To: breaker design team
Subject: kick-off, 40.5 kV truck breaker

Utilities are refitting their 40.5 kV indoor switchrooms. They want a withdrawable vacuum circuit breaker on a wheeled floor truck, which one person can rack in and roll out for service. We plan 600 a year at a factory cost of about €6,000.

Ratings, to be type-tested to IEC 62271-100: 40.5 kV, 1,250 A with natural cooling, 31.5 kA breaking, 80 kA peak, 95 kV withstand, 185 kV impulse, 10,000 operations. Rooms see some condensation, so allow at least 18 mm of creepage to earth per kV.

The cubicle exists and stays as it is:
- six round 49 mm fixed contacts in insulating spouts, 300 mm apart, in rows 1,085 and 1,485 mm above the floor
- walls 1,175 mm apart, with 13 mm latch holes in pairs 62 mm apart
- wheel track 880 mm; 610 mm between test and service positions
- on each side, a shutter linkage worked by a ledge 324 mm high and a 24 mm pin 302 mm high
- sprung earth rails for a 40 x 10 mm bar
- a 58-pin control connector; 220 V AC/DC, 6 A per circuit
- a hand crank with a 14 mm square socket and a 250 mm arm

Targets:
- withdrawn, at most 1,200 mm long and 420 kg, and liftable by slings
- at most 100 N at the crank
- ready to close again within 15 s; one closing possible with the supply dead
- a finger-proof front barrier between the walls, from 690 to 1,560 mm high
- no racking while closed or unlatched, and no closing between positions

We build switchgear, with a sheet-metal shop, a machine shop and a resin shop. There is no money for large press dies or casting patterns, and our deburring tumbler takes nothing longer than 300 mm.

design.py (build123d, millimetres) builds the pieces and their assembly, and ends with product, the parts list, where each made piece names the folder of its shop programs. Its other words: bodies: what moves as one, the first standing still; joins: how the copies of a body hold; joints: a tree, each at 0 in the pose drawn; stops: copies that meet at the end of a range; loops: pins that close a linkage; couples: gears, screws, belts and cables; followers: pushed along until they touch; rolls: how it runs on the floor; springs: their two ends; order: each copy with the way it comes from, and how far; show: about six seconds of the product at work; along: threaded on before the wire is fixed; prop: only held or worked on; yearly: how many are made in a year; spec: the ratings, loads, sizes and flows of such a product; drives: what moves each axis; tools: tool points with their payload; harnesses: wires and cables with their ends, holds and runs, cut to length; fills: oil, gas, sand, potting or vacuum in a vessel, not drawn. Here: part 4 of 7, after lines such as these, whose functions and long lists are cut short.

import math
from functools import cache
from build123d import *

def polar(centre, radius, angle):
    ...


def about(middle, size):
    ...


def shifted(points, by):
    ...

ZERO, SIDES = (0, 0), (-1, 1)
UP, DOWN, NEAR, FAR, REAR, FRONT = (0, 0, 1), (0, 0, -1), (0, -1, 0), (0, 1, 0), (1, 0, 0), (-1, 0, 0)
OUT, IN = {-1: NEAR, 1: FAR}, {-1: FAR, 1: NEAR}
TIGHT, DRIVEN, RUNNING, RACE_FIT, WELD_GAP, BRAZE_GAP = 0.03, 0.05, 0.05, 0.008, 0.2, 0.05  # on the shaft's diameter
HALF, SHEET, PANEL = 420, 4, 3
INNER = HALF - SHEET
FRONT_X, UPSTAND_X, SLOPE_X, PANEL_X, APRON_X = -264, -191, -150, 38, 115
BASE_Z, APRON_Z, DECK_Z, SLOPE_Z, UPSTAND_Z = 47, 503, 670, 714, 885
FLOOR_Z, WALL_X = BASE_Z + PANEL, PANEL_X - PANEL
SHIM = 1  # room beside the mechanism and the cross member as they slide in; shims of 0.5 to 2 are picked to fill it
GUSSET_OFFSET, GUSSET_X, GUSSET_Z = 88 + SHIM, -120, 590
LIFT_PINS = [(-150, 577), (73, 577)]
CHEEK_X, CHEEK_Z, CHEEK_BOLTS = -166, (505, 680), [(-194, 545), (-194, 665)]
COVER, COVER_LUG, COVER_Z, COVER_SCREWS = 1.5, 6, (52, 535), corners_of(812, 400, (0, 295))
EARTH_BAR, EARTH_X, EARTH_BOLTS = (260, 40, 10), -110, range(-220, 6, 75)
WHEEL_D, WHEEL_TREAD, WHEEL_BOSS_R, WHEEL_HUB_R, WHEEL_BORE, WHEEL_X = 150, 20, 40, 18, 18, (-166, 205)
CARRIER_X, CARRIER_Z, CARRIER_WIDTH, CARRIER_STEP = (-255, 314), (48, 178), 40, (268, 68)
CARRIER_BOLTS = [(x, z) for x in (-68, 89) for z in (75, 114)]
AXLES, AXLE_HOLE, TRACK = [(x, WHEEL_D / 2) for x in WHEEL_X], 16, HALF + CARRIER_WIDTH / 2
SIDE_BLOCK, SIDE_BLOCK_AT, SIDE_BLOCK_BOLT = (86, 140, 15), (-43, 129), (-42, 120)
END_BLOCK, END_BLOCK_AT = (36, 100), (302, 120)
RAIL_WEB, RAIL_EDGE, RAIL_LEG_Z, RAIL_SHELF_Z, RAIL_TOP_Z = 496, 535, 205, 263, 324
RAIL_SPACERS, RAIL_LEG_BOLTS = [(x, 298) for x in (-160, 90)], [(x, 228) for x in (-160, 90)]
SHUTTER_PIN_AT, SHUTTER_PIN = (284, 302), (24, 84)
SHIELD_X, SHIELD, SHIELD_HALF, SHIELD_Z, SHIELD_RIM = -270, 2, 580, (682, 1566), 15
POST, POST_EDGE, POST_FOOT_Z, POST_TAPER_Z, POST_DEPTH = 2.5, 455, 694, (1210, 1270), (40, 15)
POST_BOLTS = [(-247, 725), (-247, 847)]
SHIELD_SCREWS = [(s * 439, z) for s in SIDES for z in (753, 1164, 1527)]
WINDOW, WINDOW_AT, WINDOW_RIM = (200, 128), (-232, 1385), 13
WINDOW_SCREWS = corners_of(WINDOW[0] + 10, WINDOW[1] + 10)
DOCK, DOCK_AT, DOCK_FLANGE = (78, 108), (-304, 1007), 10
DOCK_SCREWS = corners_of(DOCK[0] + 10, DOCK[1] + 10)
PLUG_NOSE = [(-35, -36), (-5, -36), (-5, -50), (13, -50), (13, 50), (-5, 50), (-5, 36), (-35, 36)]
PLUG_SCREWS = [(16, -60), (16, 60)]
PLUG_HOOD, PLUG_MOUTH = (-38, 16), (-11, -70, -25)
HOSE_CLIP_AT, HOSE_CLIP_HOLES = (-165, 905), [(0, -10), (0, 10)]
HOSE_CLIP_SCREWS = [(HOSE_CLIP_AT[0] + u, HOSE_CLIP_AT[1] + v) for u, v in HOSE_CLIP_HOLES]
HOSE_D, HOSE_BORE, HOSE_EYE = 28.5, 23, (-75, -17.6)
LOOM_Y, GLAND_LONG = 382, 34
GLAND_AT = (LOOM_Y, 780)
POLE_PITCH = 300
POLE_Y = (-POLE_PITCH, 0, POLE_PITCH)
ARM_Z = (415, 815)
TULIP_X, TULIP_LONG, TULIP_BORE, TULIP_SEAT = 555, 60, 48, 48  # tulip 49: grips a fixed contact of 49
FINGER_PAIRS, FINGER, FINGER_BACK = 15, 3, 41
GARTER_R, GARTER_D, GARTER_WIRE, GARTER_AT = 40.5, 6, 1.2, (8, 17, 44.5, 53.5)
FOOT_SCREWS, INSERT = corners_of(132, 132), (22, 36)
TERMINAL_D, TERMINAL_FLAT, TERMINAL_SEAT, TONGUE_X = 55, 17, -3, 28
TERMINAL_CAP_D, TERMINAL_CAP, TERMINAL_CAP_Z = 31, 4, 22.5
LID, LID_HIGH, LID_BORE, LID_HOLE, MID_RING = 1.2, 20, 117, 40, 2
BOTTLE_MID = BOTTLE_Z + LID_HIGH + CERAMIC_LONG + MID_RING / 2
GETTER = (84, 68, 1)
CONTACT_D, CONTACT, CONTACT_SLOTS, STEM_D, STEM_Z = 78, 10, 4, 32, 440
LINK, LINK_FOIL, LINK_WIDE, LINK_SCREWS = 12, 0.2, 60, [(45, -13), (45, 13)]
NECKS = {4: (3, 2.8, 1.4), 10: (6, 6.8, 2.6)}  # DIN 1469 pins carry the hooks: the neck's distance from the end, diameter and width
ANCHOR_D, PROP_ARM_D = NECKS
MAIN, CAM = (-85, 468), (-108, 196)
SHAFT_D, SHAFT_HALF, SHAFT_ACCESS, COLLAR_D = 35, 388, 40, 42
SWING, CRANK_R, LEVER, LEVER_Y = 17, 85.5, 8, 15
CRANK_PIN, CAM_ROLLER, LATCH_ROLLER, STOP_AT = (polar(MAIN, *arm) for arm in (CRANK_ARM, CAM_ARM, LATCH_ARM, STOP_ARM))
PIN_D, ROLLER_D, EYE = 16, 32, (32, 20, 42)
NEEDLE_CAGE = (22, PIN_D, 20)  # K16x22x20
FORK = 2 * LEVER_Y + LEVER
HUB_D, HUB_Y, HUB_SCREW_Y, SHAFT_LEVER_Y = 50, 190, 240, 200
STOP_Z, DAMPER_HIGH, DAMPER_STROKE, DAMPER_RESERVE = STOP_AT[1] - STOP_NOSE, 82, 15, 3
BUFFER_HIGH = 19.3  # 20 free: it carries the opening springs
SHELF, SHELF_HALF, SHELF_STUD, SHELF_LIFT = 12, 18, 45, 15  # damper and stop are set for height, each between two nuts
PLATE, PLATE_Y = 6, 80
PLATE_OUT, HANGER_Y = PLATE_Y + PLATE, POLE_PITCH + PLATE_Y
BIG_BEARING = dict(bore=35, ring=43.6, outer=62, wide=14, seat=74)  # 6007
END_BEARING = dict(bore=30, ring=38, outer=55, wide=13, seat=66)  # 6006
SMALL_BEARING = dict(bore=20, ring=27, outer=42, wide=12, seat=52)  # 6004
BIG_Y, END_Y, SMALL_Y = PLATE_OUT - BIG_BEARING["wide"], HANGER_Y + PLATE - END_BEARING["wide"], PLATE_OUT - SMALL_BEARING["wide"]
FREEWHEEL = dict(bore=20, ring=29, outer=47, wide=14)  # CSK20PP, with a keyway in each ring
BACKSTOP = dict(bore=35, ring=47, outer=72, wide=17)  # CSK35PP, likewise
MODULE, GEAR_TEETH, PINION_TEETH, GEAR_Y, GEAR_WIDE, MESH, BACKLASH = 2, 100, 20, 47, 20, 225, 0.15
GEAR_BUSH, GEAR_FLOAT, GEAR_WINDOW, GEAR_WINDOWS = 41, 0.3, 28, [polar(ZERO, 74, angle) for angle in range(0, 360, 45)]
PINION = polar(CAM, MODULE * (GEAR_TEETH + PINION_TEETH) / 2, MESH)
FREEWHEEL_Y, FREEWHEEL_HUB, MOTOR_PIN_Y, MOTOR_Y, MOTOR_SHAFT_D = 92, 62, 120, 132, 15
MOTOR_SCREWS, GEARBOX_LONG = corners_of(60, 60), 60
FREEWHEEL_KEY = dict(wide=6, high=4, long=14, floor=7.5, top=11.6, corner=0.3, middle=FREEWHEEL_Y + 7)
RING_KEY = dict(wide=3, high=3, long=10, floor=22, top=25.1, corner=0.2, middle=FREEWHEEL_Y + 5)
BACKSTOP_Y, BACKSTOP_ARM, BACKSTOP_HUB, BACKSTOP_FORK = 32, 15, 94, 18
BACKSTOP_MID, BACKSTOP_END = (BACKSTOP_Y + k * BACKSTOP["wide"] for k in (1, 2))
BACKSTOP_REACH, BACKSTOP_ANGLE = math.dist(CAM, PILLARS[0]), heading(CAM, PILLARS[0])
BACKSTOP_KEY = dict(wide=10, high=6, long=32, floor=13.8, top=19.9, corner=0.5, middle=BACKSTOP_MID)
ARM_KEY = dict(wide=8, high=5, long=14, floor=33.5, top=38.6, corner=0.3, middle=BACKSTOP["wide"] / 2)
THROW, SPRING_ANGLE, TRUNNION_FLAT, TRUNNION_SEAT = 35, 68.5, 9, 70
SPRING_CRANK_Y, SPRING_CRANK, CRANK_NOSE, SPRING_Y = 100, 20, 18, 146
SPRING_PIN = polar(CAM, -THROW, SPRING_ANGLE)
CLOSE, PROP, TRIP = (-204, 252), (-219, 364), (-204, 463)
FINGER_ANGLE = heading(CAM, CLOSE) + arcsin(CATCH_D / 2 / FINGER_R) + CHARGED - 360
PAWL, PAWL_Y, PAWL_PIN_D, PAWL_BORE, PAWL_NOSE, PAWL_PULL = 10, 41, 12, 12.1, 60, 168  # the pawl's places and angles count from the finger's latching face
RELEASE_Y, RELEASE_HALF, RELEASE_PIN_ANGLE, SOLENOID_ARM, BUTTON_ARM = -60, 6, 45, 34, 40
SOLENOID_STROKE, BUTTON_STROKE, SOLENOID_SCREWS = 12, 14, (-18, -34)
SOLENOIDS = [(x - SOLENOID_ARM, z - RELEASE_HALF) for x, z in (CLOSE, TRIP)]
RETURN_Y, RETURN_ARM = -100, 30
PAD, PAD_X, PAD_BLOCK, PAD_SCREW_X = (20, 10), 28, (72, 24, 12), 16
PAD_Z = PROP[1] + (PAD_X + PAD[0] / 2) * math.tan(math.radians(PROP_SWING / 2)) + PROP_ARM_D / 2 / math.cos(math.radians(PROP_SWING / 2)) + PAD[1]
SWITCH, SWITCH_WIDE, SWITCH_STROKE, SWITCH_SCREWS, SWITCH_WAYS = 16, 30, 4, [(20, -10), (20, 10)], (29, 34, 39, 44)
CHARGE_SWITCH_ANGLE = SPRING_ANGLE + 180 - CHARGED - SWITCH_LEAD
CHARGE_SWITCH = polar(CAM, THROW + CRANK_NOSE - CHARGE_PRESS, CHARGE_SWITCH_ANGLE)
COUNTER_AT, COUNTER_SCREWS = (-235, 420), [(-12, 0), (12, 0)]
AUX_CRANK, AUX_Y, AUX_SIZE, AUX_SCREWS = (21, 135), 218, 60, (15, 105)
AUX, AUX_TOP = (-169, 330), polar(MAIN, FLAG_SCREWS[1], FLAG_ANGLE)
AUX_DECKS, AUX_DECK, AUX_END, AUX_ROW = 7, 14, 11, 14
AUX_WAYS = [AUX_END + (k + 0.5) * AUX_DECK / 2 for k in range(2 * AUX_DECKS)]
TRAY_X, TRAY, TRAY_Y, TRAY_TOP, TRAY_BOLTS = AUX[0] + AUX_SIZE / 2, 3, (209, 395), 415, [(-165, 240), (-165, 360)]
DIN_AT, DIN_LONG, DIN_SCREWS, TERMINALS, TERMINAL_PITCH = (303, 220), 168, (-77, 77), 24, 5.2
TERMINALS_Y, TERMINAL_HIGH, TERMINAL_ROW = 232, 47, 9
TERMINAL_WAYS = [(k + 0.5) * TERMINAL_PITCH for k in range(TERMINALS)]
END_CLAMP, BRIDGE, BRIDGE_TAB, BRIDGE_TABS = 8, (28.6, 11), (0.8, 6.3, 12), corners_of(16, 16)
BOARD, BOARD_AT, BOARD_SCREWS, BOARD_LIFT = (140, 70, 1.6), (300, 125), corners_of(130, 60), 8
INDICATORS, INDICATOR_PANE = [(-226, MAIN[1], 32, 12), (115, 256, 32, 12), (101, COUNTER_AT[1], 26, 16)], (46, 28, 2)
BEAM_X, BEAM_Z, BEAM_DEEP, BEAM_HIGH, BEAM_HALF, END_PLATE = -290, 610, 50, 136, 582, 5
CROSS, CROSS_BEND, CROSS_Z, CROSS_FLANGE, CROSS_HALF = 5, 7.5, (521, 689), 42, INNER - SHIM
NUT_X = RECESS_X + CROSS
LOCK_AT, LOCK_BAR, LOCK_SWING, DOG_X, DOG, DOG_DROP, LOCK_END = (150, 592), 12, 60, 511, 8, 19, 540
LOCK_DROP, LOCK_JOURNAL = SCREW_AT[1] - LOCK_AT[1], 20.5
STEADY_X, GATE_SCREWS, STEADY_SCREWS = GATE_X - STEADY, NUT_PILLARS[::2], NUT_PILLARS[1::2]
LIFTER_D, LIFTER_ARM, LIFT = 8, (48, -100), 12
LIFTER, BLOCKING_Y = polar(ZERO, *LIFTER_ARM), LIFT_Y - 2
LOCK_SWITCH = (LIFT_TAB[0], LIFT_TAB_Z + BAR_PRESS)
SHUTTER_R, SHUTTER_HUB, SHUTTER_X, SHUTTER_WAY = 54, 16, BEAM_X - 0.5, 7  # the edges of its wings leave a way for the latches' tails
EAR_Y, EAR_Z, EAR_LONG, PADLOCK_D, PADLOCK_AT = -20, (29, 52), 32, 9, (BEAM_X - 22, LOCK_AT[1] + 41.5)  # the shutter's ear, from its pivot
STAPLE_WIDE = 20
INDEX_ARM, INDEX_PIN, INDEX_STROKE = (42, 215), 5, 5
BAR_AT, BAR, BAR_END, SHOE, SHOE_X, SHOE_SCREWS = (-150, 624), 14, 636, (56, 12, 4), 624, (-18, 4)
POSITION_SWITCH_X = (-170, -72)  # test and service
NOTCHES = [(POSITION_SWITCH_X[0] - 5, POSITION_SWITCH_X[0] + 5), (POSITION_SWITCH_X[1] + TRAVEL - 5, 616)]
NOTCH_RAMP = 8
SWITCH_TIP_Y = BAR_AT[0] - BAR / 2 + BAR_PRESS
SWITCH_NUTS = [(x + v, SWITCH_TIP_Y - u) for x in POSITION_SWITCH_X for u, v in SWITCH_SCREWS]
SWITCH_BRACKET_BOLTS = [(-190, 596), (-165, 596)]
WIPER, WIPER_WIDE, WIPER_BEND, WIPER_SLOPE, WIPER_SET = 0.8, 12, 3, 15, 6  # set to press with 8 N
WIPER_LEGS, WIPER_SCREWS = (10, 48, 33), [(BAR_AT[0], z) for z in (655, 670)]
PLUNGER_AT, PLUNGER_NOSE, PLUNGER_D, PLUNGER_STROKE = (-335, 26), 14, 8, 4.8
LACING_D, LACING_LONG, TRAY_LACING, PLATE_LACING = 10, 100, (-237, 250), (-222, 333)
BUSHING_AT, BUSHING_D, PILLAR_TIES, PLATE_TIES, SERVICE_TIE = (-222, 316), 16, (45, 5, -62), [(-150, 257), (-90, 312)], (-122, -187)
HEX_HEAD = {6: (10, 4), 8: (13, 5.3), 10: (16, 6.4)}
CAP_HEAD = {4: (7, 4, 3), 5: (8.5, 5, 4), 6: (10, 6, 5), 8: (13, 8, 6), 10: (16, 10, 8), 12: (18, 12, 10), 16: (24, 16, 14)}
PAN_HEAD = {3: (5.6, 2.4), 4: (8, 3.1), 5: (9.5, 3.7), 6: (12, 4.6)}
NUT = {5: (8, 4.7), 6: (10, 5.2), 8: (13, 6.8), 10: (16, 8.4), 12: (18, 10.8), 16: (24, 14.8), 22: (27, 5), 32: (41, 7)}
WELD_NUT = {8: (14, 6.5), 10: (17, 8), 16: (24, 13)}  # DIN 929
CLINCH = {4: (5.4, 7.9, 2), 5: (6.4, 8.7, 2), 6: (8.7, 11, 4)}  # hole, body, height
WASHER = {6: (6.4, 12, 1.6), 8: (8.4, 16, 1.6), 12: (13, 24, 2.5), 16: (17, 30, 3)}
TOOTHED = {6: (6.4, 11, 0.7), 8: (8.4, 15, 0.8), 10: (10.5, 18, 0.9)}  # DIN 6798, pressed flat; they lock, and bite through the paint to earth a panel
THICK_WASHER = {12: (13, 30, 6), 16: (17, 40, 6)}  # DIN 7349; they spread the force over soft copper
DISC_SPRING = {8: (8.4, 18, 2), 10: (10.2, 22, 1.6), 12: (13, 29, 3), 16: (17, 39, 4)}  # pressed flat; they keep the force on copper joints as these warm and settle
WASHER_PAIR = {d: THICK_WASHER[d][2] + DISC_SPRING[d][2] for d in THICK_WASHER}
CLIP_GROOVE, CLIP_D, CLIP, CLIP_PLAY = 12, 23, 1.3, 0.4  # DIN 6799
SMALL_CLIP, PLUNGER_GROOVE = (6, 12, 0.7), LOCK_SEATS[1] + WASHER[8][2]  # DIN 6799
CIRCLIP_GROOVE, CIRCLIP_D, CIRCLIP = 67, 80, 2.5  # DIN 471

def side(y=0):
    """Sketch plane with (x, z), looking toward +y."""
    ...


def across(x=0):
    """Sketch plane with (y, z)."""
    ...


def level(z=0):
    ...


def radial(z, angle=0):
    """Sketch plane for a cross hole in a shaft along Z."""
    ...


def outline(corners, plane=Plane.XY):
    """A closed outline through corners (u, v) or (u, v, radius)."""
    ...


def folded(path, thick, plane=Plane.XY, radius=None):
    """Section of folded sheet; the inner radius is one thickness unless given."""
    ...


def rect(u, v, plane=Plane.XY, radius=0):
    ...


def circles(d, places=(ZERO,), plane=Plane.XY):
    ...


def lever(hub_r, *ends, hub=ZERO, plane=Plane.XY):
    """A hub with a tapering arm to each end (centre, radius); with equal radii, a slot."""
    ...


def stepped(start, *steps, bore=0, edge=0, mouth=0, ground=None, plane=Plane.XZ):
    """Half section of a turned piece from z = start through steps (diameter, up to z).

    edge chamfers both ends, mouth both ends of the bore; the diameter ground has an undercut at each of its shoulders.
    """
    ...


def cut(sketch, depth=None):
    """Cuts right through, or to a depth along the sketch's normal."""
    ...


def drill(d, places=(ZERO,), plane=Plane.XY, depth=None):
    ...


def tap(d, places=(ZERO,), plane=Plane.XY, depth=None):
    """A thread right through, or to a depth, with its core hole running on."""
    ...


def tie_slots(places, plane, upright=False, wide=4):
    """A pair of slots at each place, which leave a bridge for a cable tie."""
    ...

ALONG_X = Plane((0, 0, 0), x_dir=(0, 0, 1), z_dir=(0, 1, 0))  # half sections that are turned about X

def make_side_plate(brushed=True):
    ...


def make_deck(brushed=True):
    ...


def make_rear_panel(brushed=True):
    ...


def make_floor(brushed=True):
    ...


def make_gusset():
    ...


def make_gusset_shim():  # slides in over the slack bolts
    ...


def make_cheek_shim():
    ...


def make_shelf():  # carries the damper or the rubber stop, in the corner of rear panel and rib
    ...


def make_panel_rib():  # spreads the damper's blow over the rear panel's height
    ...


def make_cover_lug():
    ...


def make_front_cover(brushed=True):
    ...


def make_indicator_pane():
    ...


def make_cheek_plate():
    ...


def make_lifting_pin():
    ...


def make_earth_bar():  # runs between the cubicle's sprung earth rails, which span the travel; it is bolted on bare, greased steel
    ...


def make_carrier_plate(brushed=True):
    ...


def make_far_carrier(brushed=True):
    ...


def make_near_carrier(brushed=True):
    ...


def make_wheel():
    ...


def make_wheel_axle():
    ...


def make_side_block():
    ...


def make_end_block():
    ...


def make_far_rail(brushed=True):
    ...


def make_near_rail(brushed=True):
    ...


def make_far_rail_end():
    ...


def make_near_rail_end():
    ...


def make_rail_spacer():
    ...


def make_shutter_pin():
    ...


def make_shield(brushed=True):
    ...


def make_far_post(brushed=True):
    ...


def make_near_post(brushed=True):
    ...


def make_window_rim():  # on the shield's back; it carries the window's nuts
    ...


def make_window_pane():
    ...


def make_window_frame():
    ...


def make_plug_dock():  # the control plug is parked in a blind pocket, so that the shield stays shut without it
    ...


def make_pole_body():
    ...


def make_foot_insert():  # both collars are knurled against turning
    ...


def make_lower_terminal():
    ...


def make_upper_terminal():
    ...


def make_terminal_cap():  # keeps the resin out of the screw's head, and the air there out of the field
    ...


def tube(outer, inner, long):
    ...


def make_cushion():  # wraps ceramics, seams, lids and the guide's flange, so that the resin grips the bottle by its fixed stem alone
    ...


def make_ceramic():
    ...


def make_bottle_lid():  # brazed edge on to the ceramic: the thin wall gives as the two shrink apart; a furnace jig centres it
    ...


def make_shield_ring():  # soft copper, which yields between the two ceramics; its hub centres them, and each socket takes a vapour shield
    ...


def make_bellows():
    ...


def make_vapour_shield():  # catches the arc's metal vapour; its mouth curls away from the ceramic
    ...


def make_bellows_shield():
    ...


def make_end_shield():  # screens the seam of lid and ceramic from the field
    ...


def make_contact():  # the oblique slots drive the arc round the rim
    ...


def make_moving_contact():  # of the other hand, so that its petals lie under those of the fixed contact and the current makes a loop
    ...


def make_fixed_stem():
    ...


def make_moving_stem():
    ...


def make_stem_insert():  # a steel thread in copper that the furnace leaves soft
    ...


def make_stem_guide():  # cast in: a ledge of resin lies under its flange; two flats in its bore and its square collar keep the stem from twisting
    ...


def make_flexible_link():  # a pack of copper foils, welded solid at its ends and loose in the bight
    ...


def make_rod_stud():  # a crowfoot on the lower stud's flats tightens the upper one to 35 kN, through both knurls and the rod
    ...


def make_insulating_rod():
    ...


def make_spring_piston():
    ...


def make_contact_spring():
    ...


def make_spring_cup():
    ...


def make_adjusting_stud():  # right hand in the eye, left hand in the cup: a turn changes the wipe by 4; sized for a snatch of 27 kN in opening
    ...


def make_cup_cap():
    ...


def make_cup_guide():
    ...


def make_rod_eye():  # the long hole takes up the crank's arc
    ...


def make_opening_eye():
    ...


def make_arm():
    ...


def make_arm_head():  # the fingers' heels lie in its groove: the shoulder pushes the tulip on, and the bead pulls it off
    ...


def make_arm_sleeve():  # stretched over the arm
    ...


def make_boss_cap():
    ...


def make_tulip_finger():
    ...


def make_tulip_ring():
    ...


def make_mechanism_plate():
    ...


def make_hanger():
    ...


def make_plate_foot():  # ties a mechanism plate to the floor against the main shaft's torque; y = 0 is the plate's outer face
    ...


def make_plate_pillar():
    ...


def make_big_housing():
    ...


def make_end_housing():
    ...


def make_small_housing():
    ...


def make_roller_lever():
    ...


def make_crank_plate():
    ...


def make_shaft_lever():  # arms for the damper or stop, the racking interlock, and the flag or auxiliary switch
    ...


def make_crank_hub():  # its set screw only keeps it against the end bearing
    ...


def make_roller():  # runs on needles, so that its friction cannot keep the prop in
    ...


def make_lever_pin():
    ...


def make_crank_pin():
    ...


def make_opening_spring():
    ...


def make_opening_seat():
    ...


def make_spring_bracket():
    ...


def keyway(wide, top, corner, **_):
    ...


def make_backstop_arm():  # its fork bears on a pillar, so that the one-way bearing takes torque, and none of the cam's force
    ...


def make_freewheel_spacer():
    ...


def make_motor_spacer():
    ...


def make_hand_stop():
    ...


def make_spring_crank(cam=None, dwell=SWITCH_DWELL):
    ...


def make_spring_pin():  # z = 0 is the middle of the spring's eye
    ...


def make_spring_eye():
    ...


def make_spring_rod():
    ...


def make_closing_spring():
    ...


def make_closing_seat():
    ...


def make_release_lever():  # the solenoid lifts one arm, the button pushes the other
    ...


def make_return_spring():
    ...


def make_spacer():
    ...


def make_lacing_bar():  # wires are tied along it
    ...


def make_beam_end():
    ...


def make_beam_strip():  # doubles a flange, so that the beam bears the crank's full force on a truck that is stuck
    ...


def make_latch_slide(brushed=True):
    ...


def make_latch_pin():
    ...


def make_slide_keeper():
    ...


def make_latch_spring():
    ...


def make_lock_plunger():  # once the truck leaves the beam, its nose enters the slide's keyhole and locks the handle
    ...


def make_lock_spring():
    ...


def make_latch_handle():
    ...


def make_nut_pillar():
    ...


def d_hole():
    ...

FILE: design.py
def make_padlock_staple():  # the shut shutter's ear lies against it, and a padlock goes through both
    (low, high), tip = about(PADLOCK_AT[1], STAPLE_WIDE), SHUTTER_X - EAR_LONG
    with BuildPart() as part:
        extrude(outline([(BEAM_X, low), (BEAM_X, high), (tip, high, 5), (tip, low, 5)]), SHEET / 2, both=True)
        drill(PADLOCK_D, [PADLOCK_AT])
    return part.part


def make_interlock_lever():  # slides on the square bar; a closed breaker's shaft lever bars one arm, the other lifts the interlock slide
    with BuildPart() as part:
        extrude(rect((0, 56), (-12, 12), radius=6), LEVER)
        extrude(lever(15, (LIFTER, LIFTER_D + 1)), LEVER)
        drill(LIFTER_D, [LIFTER])
        cut(rect(about(0, LOCK_BAR + 0.3), about(0, LOCK_BAR + 0.3)))
    return part.part


def make_interlock_tube():  # the lever's hub, which turns in the cross member
    with BuildPart() as part:
        revolve(stepped(-CROSS, (LOCK_JOURNAL - 0.25, 0), (22, STEADY_X - LEVER - NUT_X - 0.4), bore=17.5))
    return part.part


def make_stop_dog():
    with BuildPart() as part:
        extrude(lever(11, ((0, -DOG_DROP), 7)), DOG)
        cut(d_hole())
        tap(6, [(0, -DOG_DROP)])
    return part.part


def make_switch_bracket():
    top, edge = BAR_AT[1] - SWITCH / 2, BAR_AT[0] + BAR / 2
    with BuildPart() as part:
        extrude(folded([(NUT_X, top - 32), (NUT_X, top), (POSITION_SWITCH_X[1] + 18, top)], PANEL, side(edge)), 58)
        drill(CLINCH[4][0], SWITCH_NUTS)
        drill(6.6, SWITCH_BRACKET_BOLTS, across())
        tie_slots([SERVICE_TIE], Plane.XY)
    return part.part


def notch_corners(start, end):
    face, floor = -BAR / 2, SWITCH_STROKE - BAR / 2
    return [(start - NOTCH_RAMP, face), (end + NOTCH_RAMP, face), (end, floor), (start, floor)]


def make_position_bar():  # its notches free the test and the service switch
    with BuildPart() as part:
        extrude(rect((BEAM_X + SHEET, BAR_END), about(0, BAR)), BAR / 2, both=True)
        for start, end in NOTCHES:
            cut(outline(notch_corners(start, end)))
        tap(8, plane=across(BEAM_X + SHEET), depth=20)
        drill(4.5, [(SHOE_X + x, 2) for x in SHOE_SCREWS])
    return part.part


def wiper_path():
    """Its underside: tip, knee on the bar, root and top."""
    tip, leaf, foot = WIPER_LEGS
    slope = math.radians(WIPER_SLOPE)
    knee = (NUT_X + leaf * math.cos(slope), BAR_AT[1] + BAR / 2 - (WIPER_BEND + WIPER) * (1 / math.cos(slope) - 1))
    root = polar(knee, leaf, 180 - WIPER_SLOPE)
    return [polar(knee, tip, WIPER_SLOPE), knee, root, polar(root, foot, 90)]


def make_earth_wiper():  # rubs on the position bar, and so earths the beam over the whole travel
    with BuildPart() as part:
        extrude(folded(wiper_path(), WIPER, side(BAR_AT[0]), WIPER_BEND), WIPER_WIDE / 2, both=True)
        drill(4.5, WIPER_SCREWS, across())
    return part.part


def make_bar_shoe():
    long, wide, thick = SHOE
    with BuildPart() as part:
        extrude(rect(about(0, long), about(0, wide), radius=4), -thick)
        tap(4, [(x, 0) for x in SHOE_SCREWS])
    return part.part


# ---------------------------------------------------------------- bought parts

def hexagon(flats, plane=Plane.XY):
    with BuildSketch(plane) as sketch:
        RegularPolygon(flats / 2, 6, major_radius=False)
    return sketch.sketch


@cache
def make_hex_bolt(d, long):
    flats, high = HEX_HEAD[d]
    with BuildPart() as part:
        extrude(hexagon(flats), high)
        extrude(circles(d), -long)
    return part.part


@cache
def make_cap_screw(d, long):
    head, high, key = CAP_HEAD[d]
    with BuildPart() as part:
        revolve(stepped(-long, (d, 0), (head, high)))
        cut(hexagon(key, level(high)), -0.55 * high)
    return part.part


@cache
def make_set_screw(d, long):
    with BuildPart() as part:
        revolve(stepped(-long, (d, 0), edge=d / 8))
        cut(hexagon(d / 2), -3)
    return part.part


@cache
def make_pan_screw(d, long):
    head, high = PAN_HEAD[round(d)]
    with BuildPart() as part:
        revolve(outline([(0, -long), (d / 2, -long), (d / 2, 0), (head / 2, 0), (head / 2, high / 2), (0.3 * head, high), (0, high)], Plane.XZ))
        for u, v in ((d, d / 5), (d / 5, d)):
            cut(rect(about(0, u), about(0, v), level(high)), -high / 2)
    return part.part


@cache
def make_nut(d, size=None):
    flats, high = size or NUT[d]
    with BuildPart() as part:
        extrude(hexagon(flats), high)
        drill(d)
    return part.part


def make_weld_nut(d):
    return make_nut(d, WELD_NUT[d])


@cache
def make_clinch_nut(d):  # pressing drives its serrated collar into the sheet
    shank, body, high = CLINCH[d]
    with BuildPart() as part:
        revolve(stepped(-0.9, (shank, 0), (body, high), bore=d))
    return part.part


@cache
def make_toothed_washer(d):
    bore, outer, thick = TOOTHED[d]
    return tube(outer, bore, thick)


@cache
def make_needle_cage():
    return tube(*NEEDLE_CAGE)


@cache
def make_washer(d):
    bore, outer, thick = WASHER[d]
    return tube(outer, bore, thick)


@cache
def make_thick_washer(d):
    bore, outer, thick = THICK_WASHER[d]
    return tube(outer, bore, thick)


@cache
def make_disc_spring(d):
    bore, outer, thick = DISC_SPRING[d]
    return tube(outer, bore, thick)


@cache
def make_dowel(d, long):  # a grooved pin; its three ridges stand 0.2 to 0.4 over the hole
    with BuildPart() as part:
        revolve(stepped(0, (d, long), edge=d / 10))
    return part.part


@cache
def make_threaded_rod(d, long):
    with BuildPart() as part:
        extrude(circles(d), -long)
    return part.part


@cache
def make_spring_post(long, d=ANCHOR_D):  # the spring's hook lies in the neck
    back, neck, wide = NECKS[d]
    below, above = about(long - back, wide)
    with BuildPart() as part:
        revolve(stepped(0, (d, below), (neck, above), (d, long), edge=d / 10))
    return part.part


def make_circlip(groove=CIRCLIP_GROOVE, outer=CIRCLIP_D, thick=CIRCLIP):
    with BuildPart() as part:
        revolve(stepped(0, (outer, thick), bore=groove))
        cut(rect((0, outer), about(0, 2.4 * thick)))
        drill(1.2 * thick, [((outer + groove) / 4 - 0.5, s * 2.8 * thick) for s in SIDES])
    return part.part


@cache
def make_e_clip(groove=CLIP_GROOVE, outer=CLIP_D, thick=CLIP):
    with BuildPart() as part:
        revolve(stepped(0, (outer, thick), bore=groove))
        cut(rect((0, outer), about(0, 0.85 * groove)))
    return part.part


@cache
def make_key(wide, high, long, floor, corner, middle, **_):
    with BuildPart() as part:
        extrude(rect(about(0, wide), about(middle, long), across(floor)), high)
        chamfer(part.edges().filter_by(Axis.Z), corner)
    return part.part


@cache
def make_shoulder_screw(long=4):
    with BuildPart() as part:
        revolve(stepped(-11, (6, 0), (8, long), (13, long + 5.5)))
        cut(hexagon(4, level(long + 5.5)), -3)
    return part.part


def make_index_body():  # z = 0 is the face that bears on the shutter
    with BuildPart() as part:
        revolve(stepped(-SHEET, (8, 0), (12, 16)))
        extrude(hexagon(13), 5)
        revolve(stepped(-SHEET, (INDEX_PIN + 0.1, 2), (8.2, 4 + INDEX_STROKE), (INDEX_PIN + 0.1, 16)), mode=Mode.SUBTRACT)
    return part.part


def make_index_pin():  # with its knob
    with BuildPart() as part:
        revolve(stepped(-SHEET - INDEX_STROKE, (INDEX_PIN, 2), (8, 4), (INDEX_PIN, 16.2), (12, 24), (21, 32), edge=0.5))
    return part.part


@cache
def make_inner_ring(bore, ring, wide, **_):
    return tube(ring, bore, wide)


@cache
def make_outer_ring(outer, ring, wide, **_):
    return tube(outer, ring + 0.6, wide)


@cache
def make_flanged_bush(bore, outer, flange, thick, long):
    with BuildPart() as part:
        revolve(stepped(-thick, (flange, 0), (outer, long - thick), bore=bore))
    return part.part


def freewheel_keyways(inner=FREEWHEEL_KEY, outer=RING_KEY):
    cut(keyway(**inner))
    cut(rect((outer["floor"], outer["top"]), about(0, outer["wide"])))


def make_freewheel():
    with BuildPart() as part:
        revolve(stepped(0, (FREEWHEEL["outer"], FREEWHEEL["wide"]), bore=FREEWHEEL["bore"]))
        freewheel_keyways()
    return part.part

def make_freewheel_inner_ring(*keys, bore, ring, wide, **_):  # with its row of balls
    with BuildPart() as part:
        revolve(stepped(0, (ring, 2), (ring + 5, 6), (ring, wide), bore=bore))
        freewheel_keyways(*keys)
    return part.part


def make_freewheel_outer_ring(*keys, outer, ring, wide, **_):
    with BuildPart() as part:
        revolve(stepped(0, (outer, wide), bore=ring + 0.2))
        drill(ring + 5.2, plane=level(1.9), depth=4.2)
        freewheel_keyways(*keys)
    return part.part


@cache
def make_wheel_bush():
    return tube(WHEEL_BORE, PIN_D, 30)


def make_gear_bush():  # the gear turns on it, and it spaces the bearing from the stop finger
    return tube(GEAR_BUSH, SHAFT_D + TIGHT, BIG_Y - GEAR_Y)


@cache
def make_getter():
    return tube(*GETTER)


@cache
def make_board_pillar():
    with BuildPart() as part:
        extrude(hexagon(5.5), BOARD_LIFT)
        extrude(circles(3), -5)
        drill(3, plane=level(BOARD_LIFT), depth=-6)
    return part.part


def make_garter_spring():  # close wound; two of them press each finger's end on with 26 N
    with BuildPart() as part:
        with BuildSketch(Plane.XZ):
            with Locations((GARTER_R + 0.15, 0)):
                Circle(GARTER_D / 2)
                Circle(GARTER_D / 2 - GARTER_WIRE, mode=Mode.SUBTRACT)
        revolve(revolution_arc=359)
    return part.part


def make_motor_case():  # worm gearbox with the motor lying along x
    with BuildPart() as part:
        extrude(rect(about(0, 76), about(0, 76), radius=8), GEARBOX_LONG)
        extrude(circles(58, [(20, 30)], across(30)), 135)
        drill(MOTOR_SHAFT_D + 0.2, depth=30)
        drill(6, MOTOR_SCREWS, depth=12)
    return part.part


def make_motor_shaft():
    with BuildPart() as part:
        revolve(stepped(-22, (MOTOR_SHAFT_D, 29.8)))
        drill(6, plane=radial(MOTOR_PIN_Y - MOTOR_Y))
    return part.part


def make_solenoid():  # z = 0 is the plunger's tip at rest
    with BuildPart() as part:
        extrude(rect(about(0, 40), about(0, 40), level(-8), 2), -54)
        drill(8.2)
        drill(4, [(0, z) for z in SOLENOID_SCREWS], side(-20), -8)
    return part.part


def make_solenoid_plunger():
    with BuildPart() as part:
        revolve(stepped(-65 - SOLENOID_STROKE, (14, -62 - SOLENOID_STROKE), (8, -8), (12, -6), (8, 0)))
    return part.part


def make_button_bezel():  # 22 mm device
    with BuildPart() as part:
        revolve(stepped(-20, (22, 0), (30, 18), bore=10.2))
        drill(24.4, plane=level(18), depth=-BUTTON_STROKE - 2)
    return part.part


def make_button():
    with BuildPart() as part:
        revolve(stepped(FRONT_X - CLOSE[0] + RELEASE_HALF, (10, -22), (14, -20), (10, 16), (24, 21)))
    return part.part


def make_damper():
    with BuildPart() as part:
        revolve(stepped(-SHELF_STUD, (12, 0), (32, DAMPER_HIGH - 10)))
        revolve(stepped(30 - DAMPER_RESERVE, (16.2, 36 + DAMPER_STROKE), (10.2, DAMPER_HIGH)), mode=Mode.SUBTRACT)
    return part.part


def make_damper_plunger():
    with BuildPart() as part:
        revolve(stepped(30, (16, 36), (10, DAMPER_HIGH - 6), (20, DAMPER_HIGH)))
    return part.part


def make_rubber_stop():
    with BuildPart() as part:
        revolve(stepped(-SHELF_STUD, (12, 0), (32, BUFFER_HIGH)))
    return part.part


@cache
def make_prop_buffer():
    with BuildPart() as part:
        revolve(stepped(-18, (6, 0), PAD))
    return part.part


def make_limit_switch():  # the plunger's tip is the origin, the case lies toward +x
    with BuildPart() as part:
        extrude(rect((12, 50), about(0, SWITCH_WIDE), radius=2), SWITCH / 2, both=True)
        revolve(stepped(12, (8.2, 16), (10.2, 19 + SWITCH_STROKE), plane=ALONG_X), Axis.X, mode=Mode.SUBTRACT)
        drill(4.3, SWITCH_SCREWS)
        for s in SIDES:  # terminals: two NC contacts on -y, two NO on +y
            drill(3.5, [(u, 0) for u in SWITCH_WAYS], side(s * SWITCH_WIDE / 2), s * 6)
    return part.part


def make_switch_plunger():
    with BuildPart() as part:
        revolve(outline([(0, 0), (4, 0, 3.5), (4, 16), (5, 16), (5, 19), (0, 19)], ALONG_X), Axis.X)
    return part.part


def make_auxiliary_switch():  # each deck has an NO contact above and an NC contact below
    with BuildPart() as part:
        extrude(rect(about(0, AUX_SIZE), about(0, 44), radius=4), 2 * AUX_END + AUX_DECKS * AUX_DECK)
        for k in range(AUX_DECKS):
            extrude(rect((-24, 10), about(0, 50), level(AUX_END + k * AUX_DECK + 1)), AUX_DECK - 2)
        drill(3.5, [(s * AUX_ROW, z) for z in AUX_WAYS for s in SIDES], across(-AUX_SIZE / 2), 6)
        drill(10.2, depth=30)
        drill(5, [(0, z) for z in AUX_SCREWS], across(AUX_SIZE / 2), -10)
    return part.part


def make_auxiliary_rotor():
    end, link = (AUX_CRANK[0], 0), SHAFT_LEVER_Y + LEVER / 2 - AUX_Y
    with BuildPart() as part:
        revolve(stepped(link + 4, (16, -0.2), (10, 29.8)))
        extrude(lever(9, (end, 7), plane=level(link + 4)), 4)
        for d, start, long in ((8, link + 4, 3.9), (SMALL_CLIP[0], link + 0.1, 0.9), (8, link - 0.8, 3.2)):  # crank pin, grooved for a clip
            extrude(circles(d, [end], level(start)), -long)
    return part.part


def make_counter():
    with BuildPart() as part:
        extrude(rect(about(0, 50), about(0, 26), radius=2), 30)
        drill(4, COUNTER_SCREWS, depth=8)
    return part.part


def make_din_rail():  # DIN rail 35 x 7.5
    with BuildPart() as part:
        extrude(folded([(17.5, 6.5), (13.5, 6.5), (13.5, 0), (-13.5, 0), (-13.5, 6.5), (-17.5, 6.5)], 1, across(), 0.5), DIN_LONG / 2, both=True)
        drill(5.3, [(x, 0) for x in DIN_SCREWS])
    return part.part


def din_foot():
    return outline([(-16, 0), (16, 0), (16, 6.45), (17.55, 6.45), (17.55, 7.5), (-17.55, 7.5), (-17.55, 6.45), (-16, 6.45)], across())


def make_terminal_strip():
    with BuildPart() as part:
        extrude(outline([(-24, 4), (24, 4), (24, 32), (14, TERMINAL_HIGH), (-14, TERMINAL_HIGH), (-24, 32)], across()), TERMINALS * TERMINAL_PITCH)
        cut(din_foot())
        drill(3.5, [(x, s * TERMINAL_ROW) for x in TERMINAL_WAYS for s in SIDES], level(TERMINAL_HIGH), -8)
    return part.part


def make_end_clamp():
    with BuildPart() as part:
        extrude(outline([(-22, 4), (22, 4), (22, 24), (12, 34), (-12, 34), (-22, 24)], across()), END_CLAMP)
        cut(din_foot())
    return part.part


def make_rectifier():
    (wide, high), (thick, blade, long) = BRIDGE, BRIDGE_TAB
    with BuildPart() as part:
        extrude(rect(about(0, wide), about(0, wide), radius=2), high)
        for u, v in BRIDGE_TABS:
            extrude(rect(about(u, blade), about(v, thick), level(high)), long)
        drill(5.3)
    return part.part


def make_control_plug():
    with BuildPart() as part:
        extrude(outline([(*corner, 3) for corner in PLUG_NOSE]), DOCK_FLANGE + SHIELD - 0.5)
        extrude(rect((PLUG_HOOD[0], 22), about(0, 132), radius=5), -4)
        extrude(rect(PLUG_HOOD, about(0, 106), radius=8), -70)
        extrude(circles(38, plane=Plane(PLUG_MOUTH, z_dir=FAR)), 20)
        drill(4.5, PLUG_SCREWS)
    return part.part


def make_hose_clip():
    with BuildPart() as part:
        extrude(rect((HOSE_EYE[0], 18), (-3, 0), across()), 9, both=True)
        extrude(circles(35, [HOSE_EYE], across()), 9, both=True)
        drill(HOSE_D, [HOSE_EYE], across())
        drill(5.5, HOSE_CLIP_HOLES)
    return part.part


@cache
def make_snap_bushing():
    r = BUSHING_D / 2
    with BuildPart() as part:
        revolve(outline([(r - 1.2, -1.5), (r + 1.5, -1.5), (r + 1.5, 0), (r, 0), (r, PLATE + 0.1), (r + 0.4, PLATE + 0.1), (r - 0.3, PLATE + 3), (r - 1.2, PLATE + 3)], Plane.XZ))
    return part.part


def make_hose_gland():
    with BuildPart() as part:
        revolve(stepped(-12, (32, 0), (38, GLAND_LONG)))
        extrude(hexagon(41), 8)
        drill(25)
        drill(HOSE_D, plane=level(GLAND_LONG), depth=-24)
    return part.part


# ---------------------------------------------------------------- assembly

def at(x=0, y=0, z=0, way=UP, turn=0):
    """A place whose z points that way."""
    return Plane((x, y, z), x_dir=(0, way[0], 0) if way[0] else (1, 0, 0), z_dir=way).location * Rot(0, 0, turn)


def on(point, y, way=NEAR, turn=0):
    """A place at a point (x, z) of the side view; its x lies at the angle turn."""
    return at(point[0], y, point[1], way, -way[1] * turn)


def facing(x, point, way=REAR, turn=0):
    """A place at a point (y, z) of the rear view."""
    return at(x, *point, way, turn)


SWITCHES = [on(CHARGE_SWITCH, -PLATE_OUT - SWITCH / 2, NEAR, CHARGE_SWITCH_ANGLE), *[at(x, SWITCH_TIP_Y, BAR_AT[1], UP, -90) for x in POSITION_SWITCH_X],
            on(LOCK_SWITCH, PLATE_OUT + SWITCH / 2, FAR, -90)]
STRIP_PLACE = at(TRAY_X, TERMINALS_Y, DIN_AT[1], FRONT, 180)
AUX_PLACE, PLUG_PLACE = on(AUX, AUX_Y, FAR), facing(SHIELD_X - DOCK_FLANGE, DOCK_AT)

if __name__ == "__main__":
    poles = [at(0, y, DECK_Z) for y in POLE_Y]
    stem_seats = [at(z=STEM_Z - LINK, way=DOWN), at(z=ARM_Z[1] + TERMINAL_SEAT)]
    arms = [pole * at(0, 0, z, REAR) for pole in poles for z in ARM_Z]
    fingers = [Rot(0, 0, 360 * k / FINGER_PAIRS) * Plane((0, s * (FINGER / 2 + 0.08), TULIP_X), x_dir=UP, z_dir=FAR).location for k in range(FINGER_PAIRS) for s in SIDES]
    latches = [at(BEAM_X, 0, BEAM_Z, way) for way in (UP, DOWN)]
    big_seats = [on(point, s * PLATE_Y, OUT[s]) for point in (MAIN, CAM) for s in SIDES]
    end_seats = [on(MAIN, s * HANGER_Y, OUT[s]) for s in SIDES]
    small_seats = [on(PINION, s * PLATE_Y, OUT[s]) for s in SIDES]
    big_bearings = [seat * at(z=PLATE - BIG_BEARING["wide"]) for seat in big_seats]
    end_bearings = [seat * at(z=PLATE - END_BEARING["wide"]) for seat in end_seats]
    small_bearings = [seat * at(z=PLATE - SMALL_BEARING["wide"]) for seat in small_seats]
    pawl = on(CAM, PAWL_Y, NEAR, FINGER_ANGLE)
    backstops = [on(CAM, -y, NEAR, BACKSTOP_ANGLE) for y in (BACKSTOP_Y, BACKSTOP_MID)]
    closers = [on(SPRING_PIN, s * SPRING_Y, NEAR, SPRING_ANGLE) for s in SIDES]
    lever_pins = [on(point, -FORK / 2, FAR) for point in (CAM_ROLLER, LATCH_ROLLER, CRANK_PIN)]
    crank_pins = [on(CRANK_PIN, s * POLE_PITCH - FORK / 2, FAR) for s in SIDES]
    spring_pins = [on(SPRING_PIN, s * SPRING_Y, OUT[s]) for s in SIDES]
    axles = [on(point, s * (HALF + CARRIER_WIDTH), IN[s], 90) for s in SIDES for point in AXLES]
    shelves = [at(STOP_AT[0], s * SHAFT_LEVER_Y, STOP_Z - high - SHELF_LIFT) for s, high in zip(SIDES, (DAMPER_HIGH, BUFFER_HIGH))]
    solenoids = [at(x, RELEASE_Y, z) for x, z in SOLENOIDS]
    lacing = [(on(TRAY_LACING, TRAY_Y[1] - TRAY), TRAY), (on(PLATE_LACING, PLATE_OUT, FAR), PLATE)]
    plungers = [latch * facing(0, PLUNGER_AT) for latch in latches]
    buffers = [at(PROP[0] + s * PAD_X, RETURN_Y, PAD_Z) for s in SIDES]
    eye_top, shield_back = CRANK_PIN[1] + EYE[2], SHIELD_X + SHIELD

    side_plate, gusset, shelf, cover_lug, cheek_plate = make_side_plate(), make_gusset(), make_shelf(), make_cover_lug(), make_cheek_plate()
    lifting_pin, carrier_plate, wheel, wheel_axle = make_lifting_pin(), make_carrier_plate(), make_wheel(), make_wheel_axle()
    rail_spacer, shutter_pin, indicator_pane, window_frame = make_rail_spacer(), make_shutter_pin(), make_indicator_pane(), make_window_frame()
    pole_body, foot_insert, lower_terminal, upper_terminal = make_pole_body(), make_foot_insert(), make_lower_terminal(), make_upper_terminal()
    cushion, ceramic, bottle_lid, shield_ring, vapour_shield = make_cushion(), make_ceramic(), make_bottle_lid(), make_shield_ring(), make_vapour_shield()
    bellows, bellows_shield, contact, fixed_stem, moving_stem = make_bellows(), make_bellows_shield(), make_contact(), make_fixed_stem(), make_moving_stem()
    terminal_cap, end_shield, moving_contact, stem_insert = make_terminal_cap(), make_end_shield(), make_moving_contact(), make_stem_insert()
    adjusting_stud, gusset_shim, cheek_shim = make_adjusting_stud(), make_gusset_shim(), make_cheek_shim()
    end_housing, freewheel_spacer, backstop_arm, opening_eye = make_end_housing(), make_freewheel_spacer(), make_backstop_arm(), make_opening_eye()
    backstop_inner_ring, backstop_outer_ring = (make(BACKSTOP_KEY, ARM_KEY, **BACKSTOP) for make in (make_freewheel_inner_ring, make_freewheel_outer_ring))
    stem_guide, flexible_link, rod_stud, insulating_rod = make_stem_guide(), make_flexible_link(), make_rod_stud(), make_insulating_rod()
    spring_piston, contact_spring, spring_cup, cup_cap = make_spring_piston(), make_contact_spring(), make_spring_cup(), make_cup_cap()
    cup_guide, rod_eye, arm, arm_head, arm_sleeve = make_cup_guide(), make_rod_eye(), make_arm(), make_arm_head(), make_arm_sleeve()
    boss_cap, tulip_finger, tulip_ring, garter_spring = make_boss_cap(), make_tulip_finger(), make_tulip_ring(), make_garter_spring()
    mechanism_plate, hanger, plate_pillar, big_housing, small_housing = make_mechanism_plate(), make_hanger(), make_plate_pillar(), make_big_housing(), make_small_housing()
    roller_lever, crank_plate, shaft_lever, crank_hub, roller = make_roller_lever(), make_crank_plate(), make_shaft_lever(), make_crank_hub(), make_roller()
    lever_pin, crank_pin, opening_spring, opening_seat, spring_bracket = make_lever_pin(), make_crank_pin(), make_opening_spring(), make_opening_seat(), make_spring_bracket()
    motor_spacer, spring_crank, spring_pin, spring_eye, spring_rod = make_motor_spacer(), make_spring_crank(), make_spring_pin(), make_spring_eye(), make_spring_rod()
    closing_spring, closing_seat, release_lever, return_spring, spacer = make_closing_spring(), make_closing_seat(), make_release_lever(), make_return_spring(), make_spacer()
    beam_end, latch_slide, latch_pin, slide_keeper = make_beam_end(), make_latch_slide(), make_latch_pin(), make_slide_keeper()
    latch_handle, latch_spring, lock_plunger, lock_spring = make_latch_handle(), make_latch_spring(), make_lock_plunger(), make_lock_spring()
    panel_rib, plate_foot, hand_stop, beam_strip = make_panel_rib(), make_plate_foot(), make_hand_stop(), make_beam_strip()
    nut_pillar, lacing_bar, rectifier, end_clamp = make_nut_pillar(), make_lacing_bar(), make_rectifier(), make_end_clamp()
    solenoid, solenoid_plunger, button_bezel, button = make_solenoid(), make_solenoid_plunger(), make_button_bezel(), make_button()
    limit_switch, switch_plunger, e_clip, circlip, shoulder_screw = make_limit_switch(), make_switch_plunger(), make_e_clip(), make_circlip(), make_shoulder_screw()

    assembly = Compound(children=[
        *[on(ZERO, s * (HALF - SHEET / 2)) * side_plate for s in SIDES],  # Side plate
        Location() * make_deck(),  # Deck-1
        Location() * make_rear_panel(),  # Rear panel-1
        Location() * make_floor(),  # Floor-1
        *[on(ZERO, y + s * GUSSET_OFFSET) * gusset for y in POLE_Y for s in SIDES],  # Gusset
        *[place * at(z=-SHELF / 2, way=(0, 0, s)) * shelf for s, place in zip(SIDES, shelves)],  # Shelf
        *[on(ZERO, s * (SHAFT_LEVER_Y + SHELF_HALF + SHEET / 2)) * panel_rib for s in SIDES],  # Panel rib
        *[facing(FRONT_X + COVER, point) * cover_lug for point in COVER_SCREWS],  # Cover lug
        Location() * make_front_cover(),  # Front cover-1
        *[facing(FRONT_X + COVER, window[:2]) * indicator_pane for window in INDICATORS],  # Indicator pane
        *[facing(FRONT_X, point, FRONT) * make_toothed_washer(6) for point in COVER_SCREWS],  # Cover washer
        *[facing(FRONT_X - TOOTHED[6][2], point, FRONT) * make_pan_screw(6, 10) for point in COVER_SCREWS],  # Cover screw
        *[on(ZERO, s * (HALF + PANEL / 2)) * cheek_plate for s in SIDES],  # Cheek plate
        *[on(point, s * (HALF + PANEL), OUT[s]) * make_hex_bolt(10, 25) for s in SIDES for point in CHEEK_BOLTS],  # Cheek bolt
        *[on(point, s * (CROSS_HALF - CROSS), IN[s]) * make_weld_nut(10) for s in SIDES for point in CHEEK_BOLTS],  # Cheek nut
        *[on(ZERO, s * (CROSS_HALF + SHIM / 2)) * cheek_shim for s in SIDES],  # Cheek shim
        *[on(point, s * HALF, OUT[s]) * lifting_pin for s in SIDES for point in LIFT_PINS],  # Lifting pin
        *[on(point, s * INNER, IN[s]) * make_weld_nut(16) for s in SIDES for point in LIFT_PINS],  # Lifting nut
        at(z=BASE_Z) * make_earth_bar(),  # Earth bar-1
        *[at(x, 0, FLOOR_Z) * make_disc_spring(10) for x in EARTH_BOLTS],  # Earth disc
        *[at(x, 0, FLOOR_Z + DISC_SPRING[10][2]) * make_hex_bolt(10, 16) for x in EARTH_BOLTS],  # Earth bolt
        *[on(ZERO, s * (HALF + SHEET / 2)) * carrier_plate for s in SIDES],  # Carrier plate
        at(y=-HALF) * make_near_carrier(),  # Near carrier-1
        at(y=HALF) * make_far_carrier(),  # Far carrier-1
        *[on(point, s * (HALF + SHEET), OUT[s]) * make_cap_screw(10, 20) for s in SIDES for point in CARRIER_BOLTS],  # Carrier screw
        *[on(point, s * INNER, IN[s]) * make_nut(10) for s in SIDES for point in CARRIER_BOLTS],  # Carrier nut
        *[axle * at(z=CARRIER_WIDTH / 2) * wheel for axle in axles],  # Wheel
        *[axle * at(z=SHEET + 1) * make_wheel_bush() for axle in axles],  # Wheel bush
        *[axle * wheel_axle for axle in axles],  # Wheel axle
        *[axle * at(z=CARRIER_WIDTH + CLIP_PLAY) * e_clip for axle in axles],  # Axle clip
        on(ZERO, -HALF - CARRIER_WIDTH) * make_side_block(),  # Side block-1
        on(SIDE_BLOCK_BOLT, -HALF - CARRIER_WIDTH - SIDE_BLOCK[2]) * make_washer(8),  # Block washer-1
        on(SIDE_BLOCK_BOLT, -HALF - CARRIER_WIDTH - SIDE_BLOCK[2] - WASHER[8][2]) * make_hex_bolt(8, 30),  # Block bolt-1
        on(SIDE_BLOCK_BOLT, -HALF - CARRIER_WIDTH + SHEET, FAR) * make_weld_nut(8),  # Block nut-1
        on(END_BLOCK_AT, -HALF - SHEET) * make_end_block(),  # End block-1
        on(END_BLOCK_AT, -HALF, FAR) * make_pan_screw(4.2, 22),  # Block screw-1
        Location() * make_near_rail(),  # Near rail-1
        Location() * make_far_rail(),  # Far rail-1
        Location() * make_near_rail_end(),  # Near rail end-1
        Location() * make_far_rail_end(),  # Far rail end-1
        *[on(point, s * HALF, OUT[s]) * rail_spacer for s in SIDES for point in RAIL_SPACERS],  # Rail spacer
        *[on(point, s * INNER, IN[s]) * make_hex_bolt(10, 20) for s in SIDES for point in RAIL_SPACERS],  # Spacer bolt
        *[on(point, s * (RAIL_WEB + SHEET), OUT[s]) * make_cap_screw(10, 20) for s in SIDES for point in RAIL_SPACERS],  # Rail bolt
        *[on(point, s * INNER, IN[s]) * make_washer(8) for s in SIDES for point in RAIL_LEG_BOLTS],  # Leg washer
        *[on(point, s * (INNER - WASHER[8][2]), IN[s]) * make_hex_bolt(8, 16) for s in SIDES for point in RAIL_LEG_BOLTS],  # Leg bolt
        *[on(point, s * (HALF + SHEET), OUT[s]) * make_weld_nut(8) for s in SIDES for point in RAIL_LEG_BOLTS],  # Leg nut
        *[on(SHUTTER_PIN_AT, s * (RAIL_WEB + SHEET), OUT[s]) * shutter_pin for s in SIDES],  # Shutter pin
        *[on(SHUTTER_PIN_AT, s * RAIL_WEB, IN[s]) * make_cap_screw(8, 16) for s in SIDES],  # Shutter pin screw

        at(SHIELD_X) * make_shield(),  # Shield-1
        at(shield_back) * make_near_post(),  # Near post-1
        at(shield_back) * make_far_post(),  # Far post-1
        *[on(point, s * y, way[s]) * make_toothed_washer(10) for s in SIDES for y, way in ((HALF + POST, OUT), (INNER, IN)) for point in POST_BOLTS],  # Post washer
        *[on(point, s * (HALF + POST + TOOTHED[10][2]), OUT[s]) * make_hex_bolt(10, 20) for s in SIDES for point in POST_BOLTS],  # Post bolt
        *[on(point, s * (INNER - TOOTHED[10][2]), IN[s]) * make_nut(10) for s in SIDES for point in POST_BOLTS],  # Post nut
        *[facing(x, point, way) * make_toothed_washer(6) for x, way in ((SHIELD_X, FRONT), (shield_back + POST, REAR)) for point in SHIELD_SCREWS],  # Shield washer
        *[facing(SHIELD_X - TOOTHED[6][2], point, FRONT) * make_pan_screw(6, 12) for point in SHIELD_SCREWS],  # Shield screw
        *[facing(shield_back + POST + TOOTHED[6][2], point) * make_nut(6) for point in SHIELD_SCREWS],  # Shield nut
        facing(shield_back, WINDOW_AT) * make_window_rim(),  # Window rim-1
        *[facing(shield_back + SHIELD, point) * make_clinch_nut(4) for point in shifted(WINDOW_SCREWS, WINDOW_AT)],  # Rim clinch nut
        *[facing(shield_back, point) * make_clinch_nut(4) for point in shifted(DOCK_SCREWS, DOCK_AT)],  # Shield clinch nut
        *[facing(SHIELD_X - k * PANEL, WINDOW_AT) * window_frame for k in (1, 3)],  # Window frame
        facing(SHIELD_X - 2 * PANEL, WINDOW_AT) * make_window_pane(),  # Window pane-1
        *[facing(SHIELD_X - 3 * PANEL, point, FRONT) * make_pan_screw(4, 16) for point in shifted(WINDOW_SCREWS, WINDOW_AT)],  # Window screw
        facing(SHIELD_X, DOCK_AT) * make_plug_dock(),  # Plug dock-1
        *[facing(SHIELD_X - DOCK_FLANGE, point, FRONT) * make_pan_screw(4, 14) for point in shifted(DOCK_SCREWS, DOCK_AT)],  # Dock screw
        PLUG_PLACE * make_control_plug(),  # Control plug-1
        *[facing(SHIELD_X - DOCK_FLANGE - 4, point, FRONT) * make_pan_screw(4, 12) for point in shifted(PLUG_SCREWS, DOCK_AT)],  # Plug screw
        facing(SHIELD_X, HOSE_CLIP_AT) * make_hose_clip(),  # Hose clip-1
        *[facing(SHIELD_X - 3, point, FRONT) * make_pan_screw(5, 12) for point in HOSE_CLIP_SCREWS],  # Hose clip screw
        *[facing(shield_back, point) * make_nut(5) for point in HOSE_CLIP_SCREWS],  # Hose clip nut
        facing(SHIELD_X, GLAND_AT, FRONT) * make_hose_gland(),  # Hose gland-1
        facing(shield_back, GLAND_AT) * make_nut(32),  # Gland nut-1

        *[pole * pole_body for pole in poles],  # Pole body
        *[pole * at(*point) * foot_insert for pole in poles for point in FOOT_SCREWS],  # Foot insert
        *[pole * at(*point, -SHEET, DOWN) * make_washer(12) for pole in poles for point in FOOT_SCREWS],  # Pole washer
        *[pole * at(*point, -SHEET - WASHER[12][2], DOWN) * make_cap_screw(12, 25) for pole in poles for point in FOOT_SCREWS],  # Pole screw
        *[pole * at(z=ARM_Z[0]) * lower_terminal for pole in poles],  # Lower terminal
        *[pole * at(z=ARM_Z[1]) * upper_terminal for pole in poles],  # Upper terminal
        *[pole * seat * make_thick_washer(12) for pole in poles for seat in stem_seats],  # Stem washer

        *[pole * seat * at(z=THICK_WASHER[12][2]) * make_disc_spring(12) for pole in poles for seat in stem_seats],  # Stem disc
        *[pole * stem_seats[1] * at(z=WASHER_PAIR[12]) * make_cap_screw(12, 45) for pole in poles],  # Terminal screw
        *[pole * at(z=ARM_Z[1] + TERMINAL_CAP_Z) * terminal_cap for pole in poles],  # Terminal cap
        *[pole * cushion for pole in poles],  # Cushion
        *[pole * at(z=BOTTLE_MID + s * MID_RING / 2, way=(0, 0, s)) * ceramic for pole in poles for s in SIDES],  # Ceramic
